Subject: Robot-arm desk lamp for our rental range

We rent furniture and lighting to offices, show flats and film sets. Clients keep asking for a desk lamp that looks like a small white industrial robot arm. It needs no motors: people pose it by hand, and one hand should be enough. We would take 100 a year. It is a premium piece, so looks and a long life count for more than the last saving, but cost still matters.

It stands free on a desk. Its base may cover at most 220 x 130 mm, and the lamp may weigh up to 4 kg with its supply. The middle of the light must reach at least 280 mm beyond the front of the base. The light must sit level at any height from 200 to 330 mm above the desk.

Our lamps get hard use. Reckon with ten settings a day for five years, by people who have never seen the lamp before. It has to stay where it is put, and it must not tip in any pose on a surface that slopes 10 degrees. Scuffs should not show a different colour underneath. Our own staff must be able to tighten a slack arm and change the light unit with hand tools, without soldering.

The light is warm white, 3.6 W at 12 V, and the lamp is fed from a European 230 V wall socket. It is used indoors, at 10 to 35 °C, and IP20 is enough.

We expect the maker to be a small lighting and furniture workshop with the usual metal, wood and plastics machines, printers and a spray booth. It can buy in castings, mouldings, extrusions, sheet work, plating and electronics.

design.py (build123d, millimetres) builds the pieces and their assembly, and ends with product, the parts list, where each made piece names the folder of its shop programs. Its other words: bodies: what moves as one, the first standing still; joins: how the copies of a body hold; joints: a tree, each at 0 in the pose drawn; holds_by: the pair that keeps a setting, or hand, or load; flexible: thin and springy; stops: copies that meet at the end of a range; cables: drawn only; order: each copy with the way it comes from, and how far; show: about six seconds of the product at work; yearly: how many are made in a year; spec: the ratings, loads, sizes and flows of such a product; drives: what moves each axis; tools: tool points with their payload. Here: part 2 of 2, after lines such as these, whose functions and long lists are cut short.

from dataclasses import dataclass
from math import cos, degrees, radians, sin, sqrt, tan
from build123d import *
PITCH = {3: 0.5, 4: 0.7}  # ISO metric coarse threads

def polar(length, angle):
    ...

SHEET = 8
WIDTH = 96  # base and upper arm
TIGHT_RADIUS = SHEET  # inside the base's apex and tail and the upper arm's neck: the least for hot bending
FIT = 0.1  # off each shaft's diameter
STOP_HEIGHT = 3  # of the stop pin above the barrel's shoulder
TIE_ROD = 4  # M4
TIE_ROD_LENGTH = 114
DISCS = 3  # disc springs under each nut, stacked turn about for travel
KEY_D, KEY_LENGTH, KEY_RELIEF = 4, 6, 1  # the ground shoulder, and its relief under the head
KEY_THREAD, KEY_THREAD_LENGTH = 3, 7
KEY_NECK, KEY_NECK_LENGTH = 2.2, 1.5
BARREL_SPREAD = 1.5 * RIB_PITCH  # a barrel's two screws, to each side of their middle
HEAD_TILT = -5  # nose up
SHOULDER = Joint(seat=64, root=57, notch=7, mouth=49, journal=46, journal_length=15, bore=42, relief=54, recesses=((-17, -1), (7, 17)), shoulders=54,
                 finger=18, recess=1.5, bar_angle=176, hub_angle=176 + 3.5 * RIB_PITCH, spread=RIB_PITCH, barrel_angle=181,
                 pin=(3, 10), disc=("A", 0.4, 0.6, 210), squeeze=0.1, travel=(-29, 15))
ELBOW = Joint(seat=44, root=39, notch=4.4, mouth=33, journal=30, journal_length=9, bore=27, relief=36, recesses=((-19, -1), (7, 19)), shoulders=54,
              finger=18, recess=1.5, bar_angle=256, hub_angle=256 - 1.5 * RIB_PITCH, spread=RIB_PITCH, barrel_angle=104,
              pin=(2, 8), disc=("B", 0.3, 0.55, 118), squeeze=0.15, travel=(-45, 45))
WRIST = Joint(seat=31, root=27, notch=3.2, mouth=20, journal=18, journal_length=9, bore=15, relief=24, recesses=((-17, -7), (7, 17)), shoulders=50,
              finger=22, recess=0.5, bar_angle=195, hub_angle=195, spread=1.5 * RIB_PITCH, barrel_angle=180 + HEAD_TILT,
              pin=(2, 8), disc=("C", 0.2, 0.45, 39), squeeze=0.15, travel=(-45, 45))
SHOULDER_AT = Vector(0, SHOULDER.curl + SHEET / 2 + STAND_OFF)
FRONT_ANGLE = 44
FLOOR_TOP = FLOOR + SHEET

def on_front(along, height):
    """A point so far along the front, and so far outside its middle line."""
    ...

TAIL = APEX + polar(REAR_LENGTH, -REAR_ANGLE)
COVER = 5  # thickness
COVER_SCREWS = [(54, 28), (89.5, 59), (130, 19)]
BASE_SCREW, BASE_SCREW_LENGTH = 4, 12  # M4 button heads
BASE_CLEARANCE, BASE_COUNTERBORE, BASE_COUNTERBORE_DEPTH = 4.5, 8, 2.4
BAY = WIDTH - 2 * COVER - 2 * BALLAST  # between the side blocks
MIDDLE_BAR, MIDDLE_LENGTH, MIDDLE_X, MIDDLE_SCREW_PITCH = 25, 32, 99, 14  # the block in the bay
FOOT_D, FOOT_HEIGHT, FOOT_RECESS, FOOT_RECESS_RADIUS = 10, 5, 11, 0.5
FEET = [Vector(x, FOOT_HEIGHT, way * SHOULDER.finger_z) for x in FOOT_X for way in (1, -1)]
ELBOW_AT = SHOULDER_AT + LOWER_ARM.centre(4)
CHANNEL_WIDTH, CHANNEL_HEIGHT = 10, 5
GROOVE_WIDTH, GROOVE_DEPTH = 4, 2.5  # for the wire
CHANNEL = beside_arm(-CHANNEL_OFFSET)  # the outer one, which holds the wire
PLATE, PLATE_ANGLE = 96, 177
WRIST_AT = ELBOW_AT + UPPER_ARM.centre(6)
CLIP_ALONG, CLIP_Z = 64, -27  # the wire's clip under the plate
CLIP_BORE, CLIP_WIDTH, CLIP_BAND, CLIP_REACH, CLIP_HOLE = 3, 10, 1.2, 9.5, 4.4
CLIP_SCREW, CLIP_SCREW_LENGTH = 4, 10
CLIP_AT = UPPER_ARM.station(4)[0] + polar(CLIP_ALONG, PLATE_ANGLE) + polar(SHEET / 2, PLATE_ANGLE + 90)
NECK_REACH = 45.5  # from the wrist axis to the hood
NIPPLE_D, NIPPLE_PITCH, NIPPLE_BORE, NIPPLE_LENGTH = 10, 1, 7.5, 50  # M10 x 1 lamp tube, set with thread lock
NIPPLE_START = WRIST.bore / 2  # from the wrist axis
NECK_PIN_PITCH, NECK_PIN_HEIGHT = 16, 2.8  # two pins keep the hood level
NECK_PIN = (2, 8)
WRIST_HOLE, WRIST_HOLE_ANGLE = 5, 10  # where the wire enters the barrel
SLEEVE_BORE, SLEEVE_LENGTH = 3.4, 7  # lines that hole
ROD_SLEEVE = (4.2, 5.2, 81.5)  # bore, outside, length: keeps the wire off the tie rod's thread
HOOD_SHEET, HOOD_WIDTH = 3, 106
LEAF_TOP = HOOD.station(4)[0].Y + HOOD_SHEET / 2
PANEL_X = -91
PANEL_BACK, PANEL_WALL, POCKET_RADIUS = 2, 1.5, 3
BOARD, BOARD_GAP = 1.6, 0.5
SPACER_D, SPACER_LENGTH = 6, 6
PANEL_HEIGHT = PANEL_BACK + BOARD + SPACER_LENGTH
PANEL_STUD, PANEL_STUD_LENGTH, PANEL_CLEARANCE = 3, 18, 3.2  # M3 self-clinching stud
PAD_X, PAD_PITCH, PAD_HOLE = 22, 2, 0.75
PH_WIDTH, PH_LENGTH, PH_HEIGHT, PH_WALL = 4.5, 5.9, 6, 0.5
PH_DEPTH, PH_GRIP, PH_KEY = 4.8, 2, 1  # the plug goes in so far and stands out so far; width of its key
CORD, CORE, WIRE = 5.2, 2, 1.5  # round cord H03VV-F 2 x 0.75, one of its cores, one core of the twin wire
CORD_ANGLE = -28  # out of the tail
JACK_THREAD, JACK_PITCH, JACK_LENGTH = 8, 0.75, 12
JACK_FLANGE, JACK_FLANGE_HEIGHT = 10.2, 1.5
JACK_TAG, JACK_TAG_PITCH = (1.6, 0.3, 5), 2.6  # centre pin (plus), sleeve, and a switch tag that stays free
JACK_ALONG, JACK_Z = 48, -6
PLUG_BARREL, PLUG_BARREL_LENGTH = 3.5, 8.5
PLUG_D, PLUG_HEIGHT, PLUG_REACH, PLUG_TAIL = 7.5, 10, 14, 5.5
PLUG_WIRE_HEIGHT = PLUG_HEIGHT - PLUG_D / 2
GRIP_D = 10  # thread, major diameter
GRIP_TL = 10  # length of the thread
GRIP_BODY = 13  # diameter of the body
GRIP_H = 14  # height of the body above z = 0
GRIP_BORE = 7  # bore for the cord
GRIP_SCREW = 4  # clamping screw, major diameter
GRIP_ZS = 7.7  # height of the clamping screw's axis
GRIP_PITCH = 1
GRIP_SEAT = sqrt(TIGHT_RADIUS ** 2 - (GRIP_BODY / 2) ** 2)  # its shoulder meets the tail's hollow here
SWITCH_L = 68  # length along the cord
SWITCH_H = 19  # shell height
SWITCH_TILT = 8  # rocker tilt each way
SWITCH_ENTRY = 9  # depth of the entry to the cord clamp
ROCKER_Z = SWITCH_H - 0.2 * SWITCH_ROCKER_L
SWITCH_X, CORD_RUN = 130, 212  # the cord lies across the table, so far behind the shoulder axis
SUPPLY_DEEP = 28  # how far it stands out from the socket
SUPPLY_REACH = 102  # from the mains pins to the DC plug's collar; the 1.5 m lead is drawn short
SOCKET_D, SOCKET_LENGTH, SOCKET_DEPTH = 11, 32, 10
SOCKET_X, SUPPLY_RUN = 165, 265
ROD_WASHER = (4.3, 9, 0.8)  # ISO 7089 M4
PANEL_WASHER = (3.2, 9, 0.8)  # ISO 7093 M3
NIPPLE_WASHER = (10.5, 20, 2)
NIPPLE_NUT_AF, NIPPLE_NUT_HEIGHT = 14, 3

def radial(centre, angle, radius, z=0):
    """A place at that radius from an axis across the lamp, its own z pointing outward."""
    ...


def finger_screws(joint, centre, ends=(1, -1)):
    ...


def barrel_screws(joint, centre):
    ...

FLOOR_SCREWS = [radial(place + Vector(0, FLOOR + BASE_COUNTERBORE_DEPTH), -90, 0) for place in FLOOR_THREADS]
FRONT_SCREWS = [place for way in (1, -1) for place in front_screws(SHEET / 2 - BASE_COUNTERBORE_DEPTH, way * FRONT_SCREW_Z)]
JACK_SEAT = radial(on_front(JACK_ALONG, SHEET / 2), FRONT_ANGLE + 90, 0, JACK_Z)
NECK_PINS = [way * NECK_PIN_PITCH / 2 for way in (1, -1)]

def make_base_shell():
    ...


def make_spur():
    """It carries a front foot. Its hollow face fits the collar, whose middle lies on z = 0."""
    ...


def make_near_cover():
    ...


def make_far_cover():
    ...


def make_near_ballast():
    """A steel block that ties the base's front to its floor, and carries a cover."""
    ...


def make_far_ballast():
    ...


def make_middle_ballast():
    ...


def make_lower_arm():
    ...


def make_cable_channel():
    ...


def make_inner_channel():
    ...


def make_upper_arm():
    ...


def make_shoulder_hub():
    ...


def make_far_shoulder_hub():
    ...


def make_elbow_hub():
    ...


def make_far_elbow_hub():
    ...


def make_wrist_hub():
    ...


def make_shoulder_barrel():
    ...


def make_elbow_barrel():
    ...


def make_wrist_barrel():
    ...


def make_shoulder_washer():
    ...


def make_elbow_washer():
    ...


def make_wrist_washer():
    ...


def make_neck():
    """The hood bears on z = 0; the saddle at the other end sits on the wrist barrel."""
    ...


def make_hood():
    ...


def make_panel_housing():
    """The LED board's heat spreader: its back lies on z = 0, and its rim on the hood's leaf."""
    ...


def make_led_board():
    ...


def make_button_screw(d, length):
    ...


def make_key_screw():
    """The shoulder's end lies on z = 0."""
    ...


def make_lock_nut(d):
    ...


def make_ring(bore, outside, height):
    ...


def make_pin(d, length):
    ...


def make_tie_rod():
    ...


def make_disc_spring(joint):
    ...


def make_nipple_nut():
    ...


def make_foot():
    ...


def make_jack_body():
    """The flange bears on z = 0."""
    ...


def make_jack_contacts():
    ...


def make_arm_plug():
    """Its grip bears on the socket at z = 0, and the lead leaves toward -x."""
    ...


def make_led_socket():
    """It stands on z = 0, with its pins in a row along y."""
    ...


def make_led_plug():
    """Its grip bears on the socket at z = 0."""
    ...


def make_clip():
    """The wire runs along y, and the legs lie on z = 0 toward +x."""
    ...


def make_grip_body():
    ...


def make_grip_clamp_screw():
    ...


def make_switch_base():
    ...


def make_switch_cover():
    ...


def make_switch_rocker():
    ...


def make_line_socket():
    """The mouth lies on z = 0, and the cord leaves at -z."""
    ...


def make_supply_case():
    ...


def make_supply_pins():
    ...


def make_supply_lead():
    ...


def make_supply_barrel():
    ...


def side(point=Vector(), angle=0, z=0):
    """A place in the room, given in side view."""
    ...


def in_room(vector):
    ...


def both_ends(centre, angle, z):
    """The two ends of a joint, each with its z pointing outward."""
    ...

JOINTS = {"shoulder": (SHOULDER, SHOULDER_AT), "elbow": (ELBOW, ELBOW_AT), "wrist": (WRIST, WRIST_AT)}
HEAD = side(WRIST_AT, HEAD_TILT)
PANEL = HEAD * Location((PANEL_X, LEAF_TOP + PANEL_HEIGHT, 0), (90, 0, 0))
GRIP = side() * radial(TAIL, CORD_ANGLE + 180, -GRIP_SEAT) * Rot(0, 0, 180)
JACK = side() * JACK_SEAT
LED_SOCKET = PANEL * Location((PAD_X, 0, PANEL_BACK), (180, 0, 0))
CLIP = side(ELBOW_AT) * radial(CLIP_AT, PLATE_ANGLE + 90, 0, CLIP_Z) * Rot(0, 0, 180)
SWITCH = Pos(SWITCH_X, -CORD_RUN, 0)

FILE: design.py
SUPPLY = Plane((SOCKET_X - SUPPLY_REACH, -SUPPLY_RUN, SUPPLY_DEEP), x_dir=(0, -1, 0), z_dir=(0, 0, -1)).location  # on its back, pins up
SOCKET = SUPPLY * Location((0, -SUPPLY_REACH, SUPPLY_DEEP / 2), (-90, 0, 0))


def hubs(joint, centre):
    return both_ends(centre, joint.hub_angle, joint.hub_z)


def washers(joint, centre):
    return both_ends(centre, joint.pin_angle, joint.shoulders / 2)


def stop_pins(joint, centre):
    return [end * Pos(joint.pin_radius, 0, STOP_HEIGHT - joint.pin[1]) for end in washers(joint, centre)]


def on_crossbar(joint, centre, height):
    return both_ends(centre, joint.bar_angle, joint.bar_z + height)


def stack_height(joint, discs):
    """Above the crossbar: the washer and so many squeezed disc springs."""
    return ROD_WASHER[2] + discs * (joint.disc[2] - joint.squeeze)


def disc_springs(joint, centre):
    """Every second one lies upside down. They are drawn free, each into the next by its squeeze"""
    upside_down = Location((0, 0, joint.disc[2]), (180, 0, 0))
    return [place * upside_down if k % 2 else place for k in range(DISCS) for place in on_crossbar(joint, centre, stack_height(joint, k))]


def rod_nuts(joint, centre):
    return on_crossbar(joint, centre, stack_height(joint, DISCS))


def along_neck(reach):
    return HEAD * radial(Vector(), 180, reach)


if __name__ == "__main__":
    wrist_hub = make_wrist_hub()
    shoulder_washer, elbow_washer, wrist_washer = make_shoulder_washer(), make_elbow_washer(), make_wrist_washer()
    base_screw = make_button_screw(BASE_SCREW, BASE_SCREW_LENGTH)
    key_screw = make_key_screw()
    large_pin, small_pin = make_pin(*SHOULDER.pin), make_pin(*ELBOW.pin)
    tie_rod, rod_washer, rod_nut = make_tie_rod(), make_ring(*ROD_WASHER), make_lock_nut(TIE_ROD)
    shoulder_disc, elbow_disc, wrist_disc = make_disc_spring(SHOULDER), make_disc_spring(ELBOW), make_disc_spring(WRIST)
    spur, foot, neck_pin = make_spur(), make_foot(), make_pin(*NECK_PIN)
    under_leaf = PANEL_HEIGHT + HOOD_SHEET

    assembly = Compound(children=[
        side() * make_base_shell(),  # Base shell-1
        side(z=WIDTH / 2 - COVER) * make_near_cover(),  # Near cover-1
        side(z=COVER - WIDTH / 2) * make_far_cover(),  # Far cover-1
        side(z=BAY / 2) * make_near_ballast(),  # Near ballast-1
        side(z=-BAY / 2) * make_far_ballast(),  # Far ballast-1
        side(Vector(MIDDLE_X, FLOOR_TOP + MIDDLE_BAR / 2)) * make_middle_ballast(),  # Middle ballast-1
        *[end * base_screw for place in COVER_SCREWS for end in both_ends(Vector(place), 0, WIDTH / 2 - BASE_COUNTERBORE_DEPTH)],  # Cover screw
        *[side() * place * base_screw for place in FLOOR_SCREWS],  # Floor screw
        *[side() * place * base_screw for place in FRONT_SCREWS],  # Front screw
        *[side(z=end * SHOULDER.finger_z) * spur for end in (1, -1)],  # Spur
        *[Pos(*in_room(place)) * foot for place in FEET],  # Foot
        GRIP * make_grip_body(),  # Cord grip-1
        GRIP * make_grip_clamp_screw(),  # Cord grip screw-1
        JACK * make_jack_body(),  # Arm socket-1
        JACK * make_jack_contacts(),  # Arm socket contacts-1
        JACK * Pos(Z=JACK_FLANGE_HEIGHT) * make_arm_plug(),  # Arm plug-1
        SWITCH * make_switch_base(),  # Switch base-1
        SWITCH * make_switch_cover(),  # Switch cover-1
        SWITCH * make_switch_rocker(),  # Switch rocker-1
        SOCKET * make_line_socket(),  # Line socket-1
        SUPPLY * make_supply_case(),  # Supply case-1
        SUPPLY * make_supply_pins(),  # Supply pins-1
        SUPPLY * make_supply_lead(),  # Supply lead-1
        SUPPLY * make_supply_barrel(),  # Supply plug-1

        side(SHOULDER_AT) * make_lower_arm(),  # Lower arm-1
        side(SHOULDER_AT) * make_cable_channel(),  # Cable channel-1
        side(SHOULDER_AT) * make_inner_channel(),  # Inner channel-1
        side(ELBOW_AT) * make_upper_arm(),  # Upper arm-1
        CLIP * make_clip(),  # Wire clip-1
        CLIP * Pos(CLIP_REACH, 0, 2 * CLIP_BAND) * make_button_screw(CLIP_SCREW, CLIP_SCREW_LENGTH),  # Clip screw-1

        side(SHOULDER_AT, SHOULDER.barrel_angle) * make_shoulder_barrel(),  # Shoulder barrel-1
        side(ELBOW_AT, ELBOW.barrel_angle) * make_elbow_barrel(),  # Elbow barrel-1
        side(WRIST_AT, WRIST.barrel_angle) * make_wrist_barrel(),  # Wrist barrel-1
        hubs(SHOULDER, SHOULDER_AT)[0] * make_shoulder_hub(),  # Shoulder hub-1
        hubs(SHOULDER, SHOULDER_AT)[1] * make_far_shoulder_hub(),  # Far shoulder hub-1
        hubs(ELBOW, ELBOW_AT)[0] * make_elbow_hub(),  # Elbow hub-1
        hubs(ELBOW, ELBOW_AT)[1] * make_far_elbow_hub(),  # Far elbow hub-1
        *[place * wrist_hub for place in hubs(WRIST, WRIST_AT)],  # Wrist hub
        *[place * shoulder_washer for place in washers(SHOULDER, SHOULDER_AT)],  # Shoulder friction washer
        *[place * elbow_washer for place in washers(ELBOW, ELBOW_AT)],  # Elbow friction washer
        *[place * wrist_washer for place in washers(WRIST, WRIST_AT)],  # Wrist friction washer
        *[place * large_pin for place in stop_pins(SHOULDER, SHOULDER_AT)],  # Shoulder stop pin
        *[place * small_pin for place in stop_pins(ELBOW, ELBOW_AT)],  # Elbow stop pin
        *[place * small_pin for place in stop_pins(WRIST, WRIST_AT)],  # Wrist stop pin
        *[side() * place * key_screw for place in finger_screws(SHOULDER, SHOULDER_AT)],  # Shoulder hub screw
        *[side() * place * key_screw for place in finger_screws(ELBOW, ELBOW_AT)],  # Elbow hub screw
        *[side() * place * key_screw for place in finger_screws(WRIST, WRIST_AT)],  # Wrist hub screw
        *[side() * place * key_screw for place in barrel_screws(SHOULDER, SHOULDER_AT) + barrel_screws(ELBOW, ELBOW_AT)],  # Barrel screw
        *[side(centre, 0, TIE_ROD_LENGTH / 2) * tie_rod for _, centre in JOINTS.values()],  # Tie rod
        *[place * rod_washer for joint in JOINTS.values() for place in on_crossbar(*joint, 0)],  # Rod washer
        *[place * shoulder_disc for place in disc_springs(SHOULDER, SHOULDER_AT)],  # Shoulder disc spring
        *[place * elbow_disc for place in disc_springs(ELBOW, ELBOW_AT)],  # Elbow disc spring
        *[place * wrist_disc for place in disc_springs(WRIST, WRIST_AT)],  # Wrist disc spring
        *[place * rod_nut for joint in JOINTS.values() for place in rod_nuts(*joint)],  # Rod nut

        side() * radial(WRIST_AT, WRIST_HOLE_ANGLE, WRIST.root / 2 - SLEEVE_LENGTH) * make_ring(SLEEVE_BORE, WRIST_HOLE - FIT, SLEEVE_LENGTH),  # Wire sleeve-1
        side(WRIST_AT, 0, -ROD_SLEEVE[2] / 2) * make_ring(*ROD_SLEEVE),  # Rod sleeve-1
        along_neck(NIPPLE_START) * make_ring(NIPPLE_BORE, NIPPLE_D, NIPPLE_LENGTH),  # Lamp tube-1
        HEAD * radial(Vector(), 0, -NECK_REACH) * make_neck(),  # Neck-1
        *[HEAD * radial(Vector(0, y), 0, -NECK_REACH - NECK_PIN_HEIGHT) * neck_pin for y in NECK_PINS],  # Neck pin
        HEAD * make_hood(),  # Hood-1
        along_neck(NECK_REACH + HOOD_SHEET) * make_ring(*NIPPLE_WASHER),  # Hood washer-1
        along_neck(NECK_REACH + HOOD_SHEET + NIPPLE_WASHER[2]) * make_nipple_nut(),  # Hood nut-1
        PANEL * make_panel_housing(),  # Panel housing-1
        PANEL * Pos(Z=PANEL_BACK) * make_led_board(),  # LED board-1
        LED_SOCKET * make_led_socket(),  # LED socket-1
        LED_SOCKET * Pos(Z=PH_HEIGHT) * make_led_plug(),  # LED plug-1
        PANEL * Pos(Z=PANEL_BACK + BOARD) * make_ring(PANEL_CLEARANCE, SPACER_D, SPACER_LENGTH),  # Panel spacer-1
        PANEL * make_pin(PANEL_STUD, PANEL_STUD_LENGTH),  # Panel stud-1
        PANEL * Pos(Z=under_leaf) * make_ring(*PANEL_WASHER),  # Panel washer-1
        PANEL * Pos(Z=under_leaf + PANEL_WASHER[2]) * make_lock_nut(PANEL_STUD),  # Panel nut-1
    ])


# ---- Wiring. A stop on a cable's way is (body, point, direction).
def stop(body, point, heading, z=0, drift=0):
    """A stop given in side view; drift is how fast the cable moves toward the near side."""
    return body, Vector(point) + Vector(0, 0, z), polar(1, heading) + Vector(0, 0, drift)


def cable(d, finish, stops):
    return {"d": d, "finish": finish, "through": [[body, in_room(point), in_room(way.normalized())] for body, point, way in stops]}


def on_head(x, y):
    return WRIST_AT + Vector(x, y).rotate(Axis.Z, HEAD_TILT)


def across(height, x, run=CORD_RUN, way=1):
    """A stop where the cord lies across the table."""
    return "base", Vector(run, height, -x), Vector(0, 0, -way)


def in_clip(along):
    return stop("upper arm", ELBOW_AT + CLIP_AT + polar(CLIP_BORE / 2 + CLIP_BAND, PLATE_ANGLE + 90) + polar(along, PLATE_ANGLE), PLATE_ANGLE, CLIP_Z)


def in_channel(index):
    point, heading = CHANNEL.station(index)
    return stop("lower arm", SHOULDER_AT + point + polar((CHANNEL_HEIGHT - GROOVE_DEPTH) / 2, heading + 90), heading)


GRIP_END = TAIL + polar(GRIP_SEAT - GRIP_H, CORD_ANGLE)
PLUG_END = on_front(JACK_ALONG, SHEET / 2 + JACK_FLANGE_HEIGHT + PLUG_WIRE_HEIGHT) + Vector(0, 0, JACK_Z + PLUG_REACH)
ARM_WIRE = [
    stop("base", (44, 62), 125, 23),  # a bight between barrel and front gives the shoulder its slack
    stop("base", (36, 71), 128, 15, -0.8),
    stop("lower arm", (20.5, 89), 105, 2, -0.4),
    *[in_channel(index) for index in range(4)],
    stop("lower arm", (-62, 344), 140),
    stop("upper arm", (-98, 364), 185),
    stop("upper arm", (-107, 343), 275),
    stop("upper arm", (-102, 312), 268),
    stop("upper arm", (-116, 302), 175, -8, -0.5),
    in_clip(-CLIP_WIDTH / 2),
    in_clip(CLIP_WIDTH / 2),
    stop("upper arm", (-184, 307), 270, -20, 1.5),
    stop("upper arm", (-178, 301), 0, -7, 3),
    stop("head", WRIST_AT + polar(WRIST.root / 2 + 1, WRIST_HOLE_ANGLE), 180 + WRIST_HOLE_ANGLE),
    stop("head", WRIST_AT + polar(WRIST.root / 2 - SLEEVE_LENGTH, WRIST_HOLE_ANGLE), 165),
    stop("head", on_head(0, ROD_SLEEVE[1] / 2 + WIRE / 2 + FIT), 180 + HEAD_TILT),
    stop("head", on_head(-NIPPLE_START - 4, WIRE), 180 + HEAD_TILT),
    stop("head", on_head(-NIPPLE_START - NIPPLE_LENGTH, 0), 175 + HEAD_TILT)]
LED_PLUG_TOP = LEAF_TOP + PANEL_HEIGHT - PANEL_BACK + PH_HEIGHT + PH_GRIP
CORD_TO_SWITCH = [
    stop("base", GRIP_END, CORD_ANGLE),
    stop("base", TAIL + polar(TIGHT_RADIUS + SHEET, CORD_ANGLE), CORD_ANGLE),
    stop("base", (172, 5.5), -3, 1),
    stop("base", (200, CORD / 2 + 1), 0, -26, -1.8),
    across(CORD / 2 + 2, 64),
    across(SWITCH_H / 2, SWITCH_X - SWITCH_L / 2),
    across(SWITCH_H / 2, SWITCH_X - SWITCH_L / 2 + SWITCH_ENTRY)]
CORD_TO_SOCKET = [
    across(SWITCH_H / 2, SWITCH_X + SWITCH_L / 2 - SWITCH_ENTRY),
    across(SWITCH_H / 2, SWITCH_X + SWITCH_L / 2),
    across(SWITCH_H / 2, SOCKET_X + SOCKET_LENGTH),
    stop("base", ((CORD_RUN + SUPPLY_RUN) / 2, SWITCH_H / 2), 0, -SOCKET_X - SOCKET_LENGTH - (SUPPLY_RUN - CORD_RUN) / 2),
    across(SUPPLY_DEEP / 2, SOCKET_X + SOCKET_LENGTH, SUPPLY_RUN, -1)]


def cord_core(way):
    """Over the middle block, to the socket's centre tag (1) or its sleeve's (-1)."""
    tag = on_front(JACK_ALONG + (way - 1) * JACK_TAG_PITCH / 2, SHEET / 2 - JACK_LENGTH - JACK_TAG[2])
    return [stop("base", GRIP_END, CORD_ANGLE + 180, way * CORE / 2),
            stop("base", (120, 31), 115, 2 * way),
            stop("base", (108, 39), 180, 2 * way),
            stop("base", (84, 38), 185, JACK_Z / 2 + 2 * way, -0.2),
            stop("base", tag, 170, JACK_Z, -0.2 * way)]


def arm_core(way):
    """From the plug in the base to its contact in the plug on the board."""
    return [("base", PLUG_END + polar(way * WIRE / 2, FRONT_ANGLE), Vector(0, 0, 1)),
            *[(body, point + Vector(0, 0, way * WIRE / 2), heading) for body, point, heading in ARM_WIRE],
            *[stop("head", on_head(PANEL_X + PAD_X, LED_PLUG_TOP + height), 270 + HEAD_TILT, way * PAD_PITCH / 2) for height in (PH_GRIP, -PH_GRIP)]]


# ---- Product
def made(folder, material, finish, **more):
    return {"folder": folder, "material": material, "finish": finish, **more}


def copies(name, *numbers):
    return [f"{name}-{number}" for number in numbers]


def thread(d, pitch, start, end, male=False):
    return {"male": male, "d": d, "pitch": pitch, "from": list(start), "to": list(end)}


def way(angle):
    """A side view's direction, in the room."""
    return in_room(polar(1, angle))


def put(names, direction, travel):
    return {"put": names, "from": direction, "travel": travel}


def move(angle, length):
    return in_room(polar(length, angle))


def hub_name(name, end):
    return f"Far {name} hub-1" if end == 2 and name != "wrist" else f"{name.title()} hub-{end}"


def hub_steps(name, end):
    """The near (1) or far (2) hub slides into its finger, and its two screws key it."""
    joint = JOINTS[name][0]
    return [put([hub_name(name, end)], ENDS[end], 35),
            *[put([f"{name.title()} hub screw-{2 * end - 1 + k}"], way(joint.hub_angle + angle), 20) for k, angle in enumerate((-joint.spread, joint.spread))]]


def joint_steps(name, number):
    """The far hub is in already, and the barrel stops on it. At the wrist the wire is led through while the barrel's near end is still open."""
    joint, title = JOINTS[name][0], name.title()
    if joint is WRIST:
        fitting = [put(["Wire sleeve-1"], way(WRIST_HOLE_ANGLE), 12), put(["Lamp tube-1"], way(FORWARD), 20)]
    else:
        fitting = [put([f"Barrel screw-{2 * number - 1 + k}"], way(joint.barrel_angle + angle), 20) for k, angle in enumerate((-BARREL_SPREAD, BARREL_SPREAD))]
    return [
        {"group": f"{name} barrel", "steps": [
            {"put": [f"{title} barrel-1"]},
            *[put([f"{title} stop pin-{end}"], direction, 30) for end, direction in ENDS.items()],
            *[put([f"{title} friction washer-{end}"], direction, 20) for end, direction in ENDS.items()]]},
        put([f"@{name} barrel"], NEAR, 100),
        *fitting,
        *([put(["Rod sleeve-1"], NEAR, 100)] if joint is WRIST else []),
        *hub_steps(name, 1),
        put([f"Tie rod-{number}"], NEAR, TIE_ROD_LENGTH),
        *[put([copy], direction, 12) for end, direction in ENDS.items() for copy in rod_end(name, number, end)]]


def rod_end(name, number, end):
    """What goes on that end of a tie rod, in its order."""
    return [f"Rod washer-{2 * number - 2 + end}", *copies(f"{name.title()} disc spring", *range(end, 2 * DISCS + 1, 2)), f"Rod nut-{2 * number - 2 + end}"]


def rod_set(name, number):
    return [f"Tie rod-{number}", *rod_end(name, number, 1), *rod_end(name, number, 2)]


def barrel_set(title):
    return [f"{title} barrel-1", *copies(f"{title} friction washer", 1, 2), *copies(f"{title} stop pin", 1, 2)]


NEAR, FAR, BELOW = [-1, 0, 0], [1, 0, 0], [0, 0, -1]
ENDS = {1: NEAR, 2: FAR}
BAR_ALLOY = "aluminium 6061-T6"
WHITE = "white plastic"
SILVER = "#c3c4c5 anodised aluminium"  # anodised clear, so that a scratch shows nearly the same colour
FORWARD, UPWARD = 180 + HEAD_TILT, 90 + HEAD_TILT
BASE_SCREW_NAME = f"ISO7380 M{BASE_SCREW}x{BASE_SCREW_LENGTH}"
GRIP_NAME = "threaded cord grip M10 x 1, thread 10 mm, cord 4.5 to 6.8 mm"
JACK_NAME = "DC barrel socket, panel 3.5 x 1.35, M8, 12 V 1 A"
SWITCH_NAME = "in-line cord switch, 2 A 250 V, single-pole, round cord"
SUPPLY_NAME = "plug-in power supply 230 V to 12 V, 0.5 A, 6 W, DC plug 5.5 x 2.1"

product = {
    "name": "Desk lamp",
    "yearly": 100,
    "pieces": {
        "Base shell": made("base_shell", "acrylic", WHITE, threads=[
            thread(GRIP_D, GRIP_PITCH, TAIL + polar(TIGHT_RADIUS, CORD_ANGLE), TAIL + polar(TIGHT_RADIUS + SHEET, CORD_ANGLE)),
            thread(JACK_THREAD, JACK_PITCH, JACK_SEAT.position, (JACK_SEAT * Pos(Z=-SHEET)).position)]),
        "Near cover": made("near_cover", "acrylic", WHITE),
        "Far cover": made("far_cover", "acrylic", WHITE),
        "Near ballast": made("near_ballast", "mild steel S235", "zinc steel"),
        "Far ballast": made("far_ballast", "mild steel S235", "zinc steel"),
        "Middle ballast": made("middle_ballast", "mild steel S235", "zinc steel"),
        "Lower arm": made("lower_arm", "acrylic", WHITE),
        "Spur": made("spur", BAR_ALLOY, SILVER),
        "Cable channel": made("cable_channel", "aluminium 5052-H32", SILVER),
        "Inner channel": made("inner_channel", "aluminium 5052-H32", SILVER),
        "Upper arm": made("upper_arm", "acrylic", WHITE),
        **{f"{name.title()} hub": made(f"{name}_hub", BAR_ALLOY, SILVER) for name in JOINTS},
        **{f"Far {name} hub": made(f"far_{name}_hub", BAR_ALLOY, SILVER) for name in ("shoulder", "elbow")},
        **{f"{name.title()} barrel": made(f"{name}_barrel", BAR_ALLOY, SILVER) for name in JOINTS},
        **{f"{name.title()} friction washer": made(f"{name}_washer", "phenolic laminate", "black plastic") for name in JOINTS},
        "Neck": made("neck", BAR_ALLOY, SILVER),
        "Hood": made("hood", "acrylic", "clear"),
        "Panel housing": made("panel_housing", BAR_ALLOY, SILVER),
        "LED board": made("led_board", "FR4", "white"),

        "Cover screw": {"bought": BASE_SCREW_NAME, "finish": "blackened steel"},
        "Floor screw": {"bought": BASE_SCREW_NAME, "finish": "blackened steel"},
        "Front screw": {"bought": BASE_SCREW_NAME, "finish": "blackened steel"},
        **{name: {"bought": f"shoulder screw {KEY_D} x {KEY_LENGTH}, M{KEY_THREAD}, 12.9", "material": "alloy steel 12.9", "finish": "blackened steel", "grams": 1.7,
                  "threads": [thread(KEY_THREAD, PITCH[KEY_THREAD], (0, 0, -KEY_NECK_LENGTH), (0, 0, -KEY_THREAD_LENGTH), male=True)]}
           for name in ("Shoulder hub screw", "Elbow hub screw", "Wrist hub screw", "Barrel screw")},
        **{f"{name.title()} stop pin": {"bought": "hardened dowel pin {} m6 x {}, steel, ISO 8734".format(*joint.pin), "material": "hardened steel, 60 HRC",
                                        "finish": "ground steel", "grams": {3: 0.55, 2: 0.2}[joint.pin[0]]} for name, (joint, _) in JOINTS.items()},
        "Tie rod": {"bought": f"ROD M{TIE_ROD}x{TIE_ROD_LENGTH}"},
        "Rod washer": {"bought": f"ISO7089 M{TIE_ROD}"},
        **{f"{name.title()} disc spring": {"bought": "disc spring DIN 2093 {0}, 8 x 4.2 x {1}, {3} N".format(*joint.disc), "material": "spring steel 51CrV4",
                                           "finish": "blackened steel", "grams": {"A": 0.11, "B": 0.09, "C": 0.06}[joint.disc[0]], "flexible": True}
           for name, (joint, _) in JOINTS.items()},
        "Rod nut": {"bought": f"ISO10511 M{TIE_ROD}"},
        "Foot": {"bought": f"FOOT {FOOT_D}x{FOOT_HEIGHT}"},
        "Lamp tube": {"bought": "threaded lamp tube M10x1 x 50, zinc plated steel", "material": "zinc steel", "finish": "zinc steel", "grams": 9.6,
                      "threads": [thread(NIPPLE_D, NIPPLE_PITCH, (0, 0, 0), (0, 0, NIPPLE_LENGTH), male=True)]},
        "Neck pin": {"bought": "ISO2338 {}x{}".format(*NECK_PIN)},
        "Hood washer": {"bought": f"NYLON M{NIPPLE_D}"},
        "Hood nut": {"bought": "thin panel nut M10x1, hexagon 14, 3 thick, brass", "material": "brass", "finish": "nickel", "grams": 2.5,
                     "threads": [thread(NIPPLE_D, NIPPLE_PITCH, (0, 0, 0), (0, 0, NIPPLE_NUT_HEIGHT))]},
        "Panel spacer": {"bought": "round spacer M3 x 6, bore 3.2, outside 6, nylon", "material": "pa6", "finish": "white plastic", "grams": 0.14},
        "Panel stud": {"bought": f"STUD M{PANEL_STUD}x{PANEL_STUD_LENGTH}"},
        "Panel washer": {"bought": "large or penny washer ISO7093 M3, 9 x 0.8, zinc steel", "material": "mild steel", "finish": "zinc steel", "grams": 0.35},
        "Panel nut": {"bought": f"ISO10511 M{PANEL_STUD}"},

        "Arm socket": {"bought": JACK_NAME, "material": "pa6, glass-filled", "finish": "black plastic", "grams": 0.79,
                       "threads": [thread(JACK_THREAD, JACK_PITCH, (0, 0, -JACK_LENGTH), (0, 0, 0), male=True)]},
        "Arm socket contacts": {"bought": JACK_NAME, "material": "brass, nickel-plated", "finish": "nickel", "grams": 0.18},
        "Arm plug": {"bought": "DC lead, angle plug 3.5 x 1.35 moulded on twin wire 2 x 0.25 mm2, 12 V 1 A", "material": "pvc", "finish": "black plastic", "grams": 1.3},
        "LED socket": {"bought": "board socket JST B2B-PH-K-S, 2 pins, 100 V 2 A", "material": "pa66", "finish": "natural white nylon", "grams": 0.15},
        "LED plug": {"bought": "keyed plug JST PHR-2 with crimp contacts, 100 V 2 A", "material": "pa66", "finish": "natural white nylon", "grams": 0.12},
        # The cord grip's clamping screw is drawn as sold, backed off; in the lamp it is run in on the sheath
        "Cord grip": {"bought": GRIP_NAME, "material": "pa6", "finish": WHITE, "grams": 1.93, "threads": [
            thread(GRIP_D, GRIP_PITCH, (0, 0, 0), (0, 0, -GRIP_TL), male=True),
            thread(GRIP_SCREW, PITCH[GRIP_SCREW], (GRIP_BODY / 2 - 0.25, 0, GRIP_ZS), (GRIP_BORE / 2, 0, GRIP_ZS))]},
        "Cord grip screw": {"bought": GRIP_NAME, "material": "pa6", "finish": WHITE, "grams": 0.08, "threads": [
            thread(GRIP_SCREW, PITCH[GRIP_SCREW], (GRIP_BODY / 2, 0, GRIP_ZS), (GRIP_BORE / 2, 0, GRIP_ZS), male=True)]},
        "Wire clip": {"bought": "nylon P-clip 3 mm, 10 wide, M4, black", "material": "pa6", "finish": "black plastic", "grams": 0.5},
        "Clip screw": {"bought": f"ISO7380 M{CLIP_SCREW}x{CLIP_SCREW_LENGTH}", "finish": "zinc steel"},
        "Wire sleeve": {"bought": "neoprene cable sleeve bush, cut to 7 long", "material": "rubber", "finish": "black rubber", "grams": 0.09},
        "Rod sleeve": {"bought": "PTFE sleeving, bore {}, outside {}, cut to {} long".format(*ROD_SLEEVE), "material": "PTFE", "finish": WHITE, "grams": 1},
        **{f"Switch {name}": {"bought": SWITCH_NAME, "material": "pc", "finish": WHITE, "grams": grams} for name, grams in (("base", 9.1), ("cover", 5.6), ("rocker", 1.7))},
        "Line socket": {"bought": "in-line DC socket 5.5 x 2.1, 24 V 2 A, on round cord 2 x 0.75 mm2", "material": "pvc", "finish": WHITE, "grams": 5},
        "Supply case": {"bought": SUPPLY_NAME, "material": "pc", "finish": WHITE, "grams": 45},
        "Supply pins": {"bought": SUPPLY_NAME, "material": "brass", "finish": "nickel", "grams": 2.3},
        "Supply lead": {"bought": SUPPLY_NAME, "material": "pvc", "finish": WHITE, "grams": 18},
        "Supply plug": {"bought": SUPPLY_NAME, "material": "brass", "finish": "nickel", "grams": 1.2},
    },
    "bodies": {
        "base": ["Base shell-1"],
        "lower arm": ["Lower arm-1", "Cable channel-1", "Inner channel-1", *barrel_set("Shoulder"), *barrel_set("Elbow"), *copies("Barrel screw", 1, 2, 3, 4)],
        "upper arm": ["Upper arm-1", "Elbow hub-1", "Far elbow hub-1", *copies("Elbow hub screw", 1, 2, 3, 4), *rod_set("elbow", 2),
                      *copies("Wrist hub", 1, 2), *copies("Wrist hub screw", 1, 2, 3, 4), *rod_set("wrist", 3), "Rod sleeve-1", "Wire clip-1", "Clip screw-1"],
        "head": [*barrel_set("Wrist"), "Wire sleeve-1", "Lamp tube-1", "Neck-1", *copies("Neck pin", 1, 2), "Hood-1", "Hood washer-1", "Hood nut-1", "Panel housing-1",
                 "LED board-1", "LED socket-1", "LED plug-1", "Panel spacer-1", "Panel stud-1", "Panel washer-1", "Panel nut-1"],
        "rocker": ["Switch rocker-1"],
    },
    "joins": [
        *[[f"{name.title()} stop pin-{end}", f"{name.title()} barrel-1", "press"] for name in JOINTS for end in (1, 2)],
        *[[name, "Base shell-1", "glue"] for name in copies("Spur", 1, 2) + copies("Foot", 3, 4)],
        *[[f"Foot-{end}", f"Spur-{end}", "glue"] for end in (1, 2)],
        ["Cable channel-1", "Lower arm-1", "glue"],
        ["Inner channel-1", "Lower arm-1", "glue"],
        *[[name, "Neck-1", "press"] for name in copies("Neck pin", 1, 2)],
        ["Panel stud-1", "Panel housing-1", "press"],  # it is clinched, and its flush head is not drawn
        ["LED socket-1", "LED board-1", "solder"],
        ["Wire sleeve-1", "Wrist barrel-1", "glue"],
        # Each socket's spring contacts grip its plug, and a hand pulls it out
        ["Supply plug-1", "Line socket-1", "press"],
        ["Arm plug-1", "Arm socket contacts-1", "press"],
        ["LED plug-1", "LED socket-1", "press"],
    ],
    # Each joint has two friction faces (coefficient 0.3) and six disc springs in series. Shoulder, elbow and wrist are pressed with 146, 101 and 36 N,
    # and hold 2.3, 1.05 and 0.25 N m against at most 1.55, 0.65 and 0.14 N m of weight.
    # One hand tilts the head, lowers the upper arm and moves the shoulder forward. Raising the arm wants a finger on the base.
    # To set a joint, hold one nut and turn the other on from first touch, 0.85 of a turn at the shoulder and 1.3 at elbow and wrist.
    # The near hub follows in its slots. With 0.1 of wear the shoulder still holds 1.9 N m.
    "joints": [
        *[{"name": name, "type": "hinge", "on": fixed, "moves": moving, "at": in_room(centre), "axis": NEAR, "range": list(joint.travel),
           "holds_by": [f"{name.title()} friction washer-1", f"{name.title()} hub-1"]}
          for (name, (joint, centre)), fixed, moving in zip(JOINTS.items(), ("base", "lower arm", "upper arm"), ("lower arm", "upper arm", "head"))],
        {"name": "switch", "type": "hinge", "on": "base", "moves": "rocker", "at": [SWITCH_X, -CORD_RUN, ROCKER_Z], "axis": [0, 1, 0],
         "range": [0, 2 * SWITCH_TILT], "holds_by": ["Switch rocker-1", "Switch cover-1"]},
    ],
    "stops": [{"joint": name, "at": end, "between": [f"{name.title()} stop pin-1", f"{name.title()} hub-1"]}
              for name, (joint, _) in JOINTS.items() for end in joint.travel],
    "drives": [],  # the lamp has no motors: a hand poses it
    "tools": [{"on": "Panel housing-1", "at": list((PANEL * Pos(Z=PANEL_HEIGHT)).position), "payload_kg": 0}],
    # One rail: 12 V, 0.3 A of the plug-in supply's 0.5 A. The supply is class II and short-circuit proof, so no mains enters the acrylic base.
    # Its lead, the DC plug and socket, the cord, the switch (in the brown core), the cord grip, the arm's socket (1 A), to which the cores are soldered,
    # the arm's lead with a plug at each end (1 A and 2 A), the board's socket, ten strings of three LEDs.
    "cables": [
        cable(CORD, WHITE, CORD_TO_SOCKET),
        cable(CORD, WHITE, CORD_TO_SWITCH),
        *[cable(CORE, colour, cord_core(way)) for way, colour in ((1, "brown rubber"), (-1, "blue rubber"))],
        *[cable(WIRE, "black rubber", arm_core(way)) for way in (1, -1)],
    ],
    # The steps leave the cables out, simplified. The cord is soldered to the arm's socket before the blocks go in, and the arm's lead is laid in the channel
    # before that is bonded. The lead's crimped ends pass wrist, lamp tube, hood, washer and nut, and are then snapped into their plug.
    # Nothing is soldered on the arm: pull that plug, and panel and board come out.
    "order": [
        {"put": ["Base shell-1"]},
        put(["Arm socket-1", "Arm socket contacts-1"], way(FRONT_ANGLE + 90), 20),
        {"put": ["Cord grip-1", "Cord grip screw-1"], "path": [move(CORD_ANGLE + 180, 14), [-WIDTH, 0, 0]]},
        put(["Far ballast-1"], FAR, 40),
        put(["Middle ballast-1"], NEAR, 70),
        put(["Near ballast-1"], NEAR, 40),
        put(copies("Front screw", 1, 2, 3, 4), way(FRONT_ANGLE + 90), 20),
        put(copies("Floor screw", 1, 2, 3, 4, 5, 6), BELOW, 20),
        put(["Near cover-1"], NEAR, 10),
        put(copies("Cover screw", 1, 3, 5), NEAR, 20),
        put(["Far cover-1"], FAR, 10),
        put(copies("Cover screw", 2, 4, 6), FAR, 20),
        put(copies("Spur", 1, 2), way(180), 10),
        *hub_steps("shoulder", 2),
        {"group": "lower arm", "steps": [{"put": ["Lower arm-1"]}, put(["Cable channel-1"], way(0), 30), put(["Inner channel-1"], way(180), 10)]},
        put(["@lower arm"], way(FRONT_ANGLE + 90), 90),
        *joint_steps("shoulder", 1),
        put(copies("Foot", 1, 2, 3, 4), BELOW, 5),  # the front ones would stand in the way of the hubs' screws
        {"put": ["Arm plug-1"], "path": [move(FRONT_ANGLE + 90, PLUG_BARREL_LENGTH + 2), move(FRONT_ANGLE, 50)]},
        {"group": "upper arm", "steps": [
            {"put": ["Upper arm-1"]}, put(["Wire clip-1"], way(PLATE_ANGLE + 90), 10), put(["Clip screw-1"], way(PLATE_ANGLE + 90), 15),
            *hub_steps("elbow", 2), *hub_steps("wrist", 2)]},
        put(["@upper arm"], way(180), 70),
        *joint_steps("elbow", 2),
        *joint_steps("wrist", 3),
        {"group": "neck", "steps": [{"put": ["Neck-1"]}, put(copies("Neck pin", 1, 2), way(FORWARD), 15)]},
        put(["@neck"], way(FORWARD), 55),
        {"group": "board", "steps": [{"put": ["LED board-1"]}, put(["LED socket-1"], way(UPWARD), 10)]},
        {"group": "panel", "steps": [
            {"put": ["Panel housing-1"]},
            put(["Panel stud-1"], way(UPWARD), 25),
            put(["@board"], way(UPWARD + 180), 25),
            put(["Panel spacer-1"], way(UPWARD + 180), 20)]},
        {"group": "hood", "steps": [
            {"put": ["Hood-1"]},
            {"put": ["@panel"], "path": [move(UPWARD, PANEL_STUD_LENGTH - PANEL_HEIGHT + 0.3), [-HOOD_WIDTH, 0, 0]]},
            put(["Panel washer-1"], way(UPWARD + 180), 10),
            put(["Panel nut-1"], way(UPWARD + 180), 10)]},
        put(["@hood"], way(FORWARD), 15),
        *[{"put": [name], "path": [move(FORWARD, 9.5), [-HOOD_WIDTH, 0, 0]]} for name in ("Hood washer-1", "Hood nut-1")],
        {"put": ["LED plug-1"], "path": [move(UPWARD, PH_DEPTH + 1), [-HOOD_WIDTH, 0, 0]]},
        put(["Switch base-1", "Switch cover-1", "Switch rocker-1"], [0, 0, 1], 30),
        put(["Line socket-1"], [0, 0, 1], 30),
        put(["Supply case-1", "Supply pins-1", "Supply lead-1", "Supply plug-1"], NEAR, 20),
    ],
    "show": [
        {"move": {"switch": 2 * SWITCH_TILT}, "seconds": 0.3},
        {"light": True, "seconds": 0.5},
        {"move": {"shoulder": 14, "elbow": 20, "wrist": -30}, "seconds": 1.5},
        {"move": {"shoulder": -28, "elbow": -10, "wrist": 38}, "seconds": 2},
        {"move": {"shoulder": 0, "elbow": 0, "wrist": 0}, "seconds": 1.5},
    ],
    "spec": {"grams": 3500, "volts": 12, "watts": 3.6, "ip": 20},
}
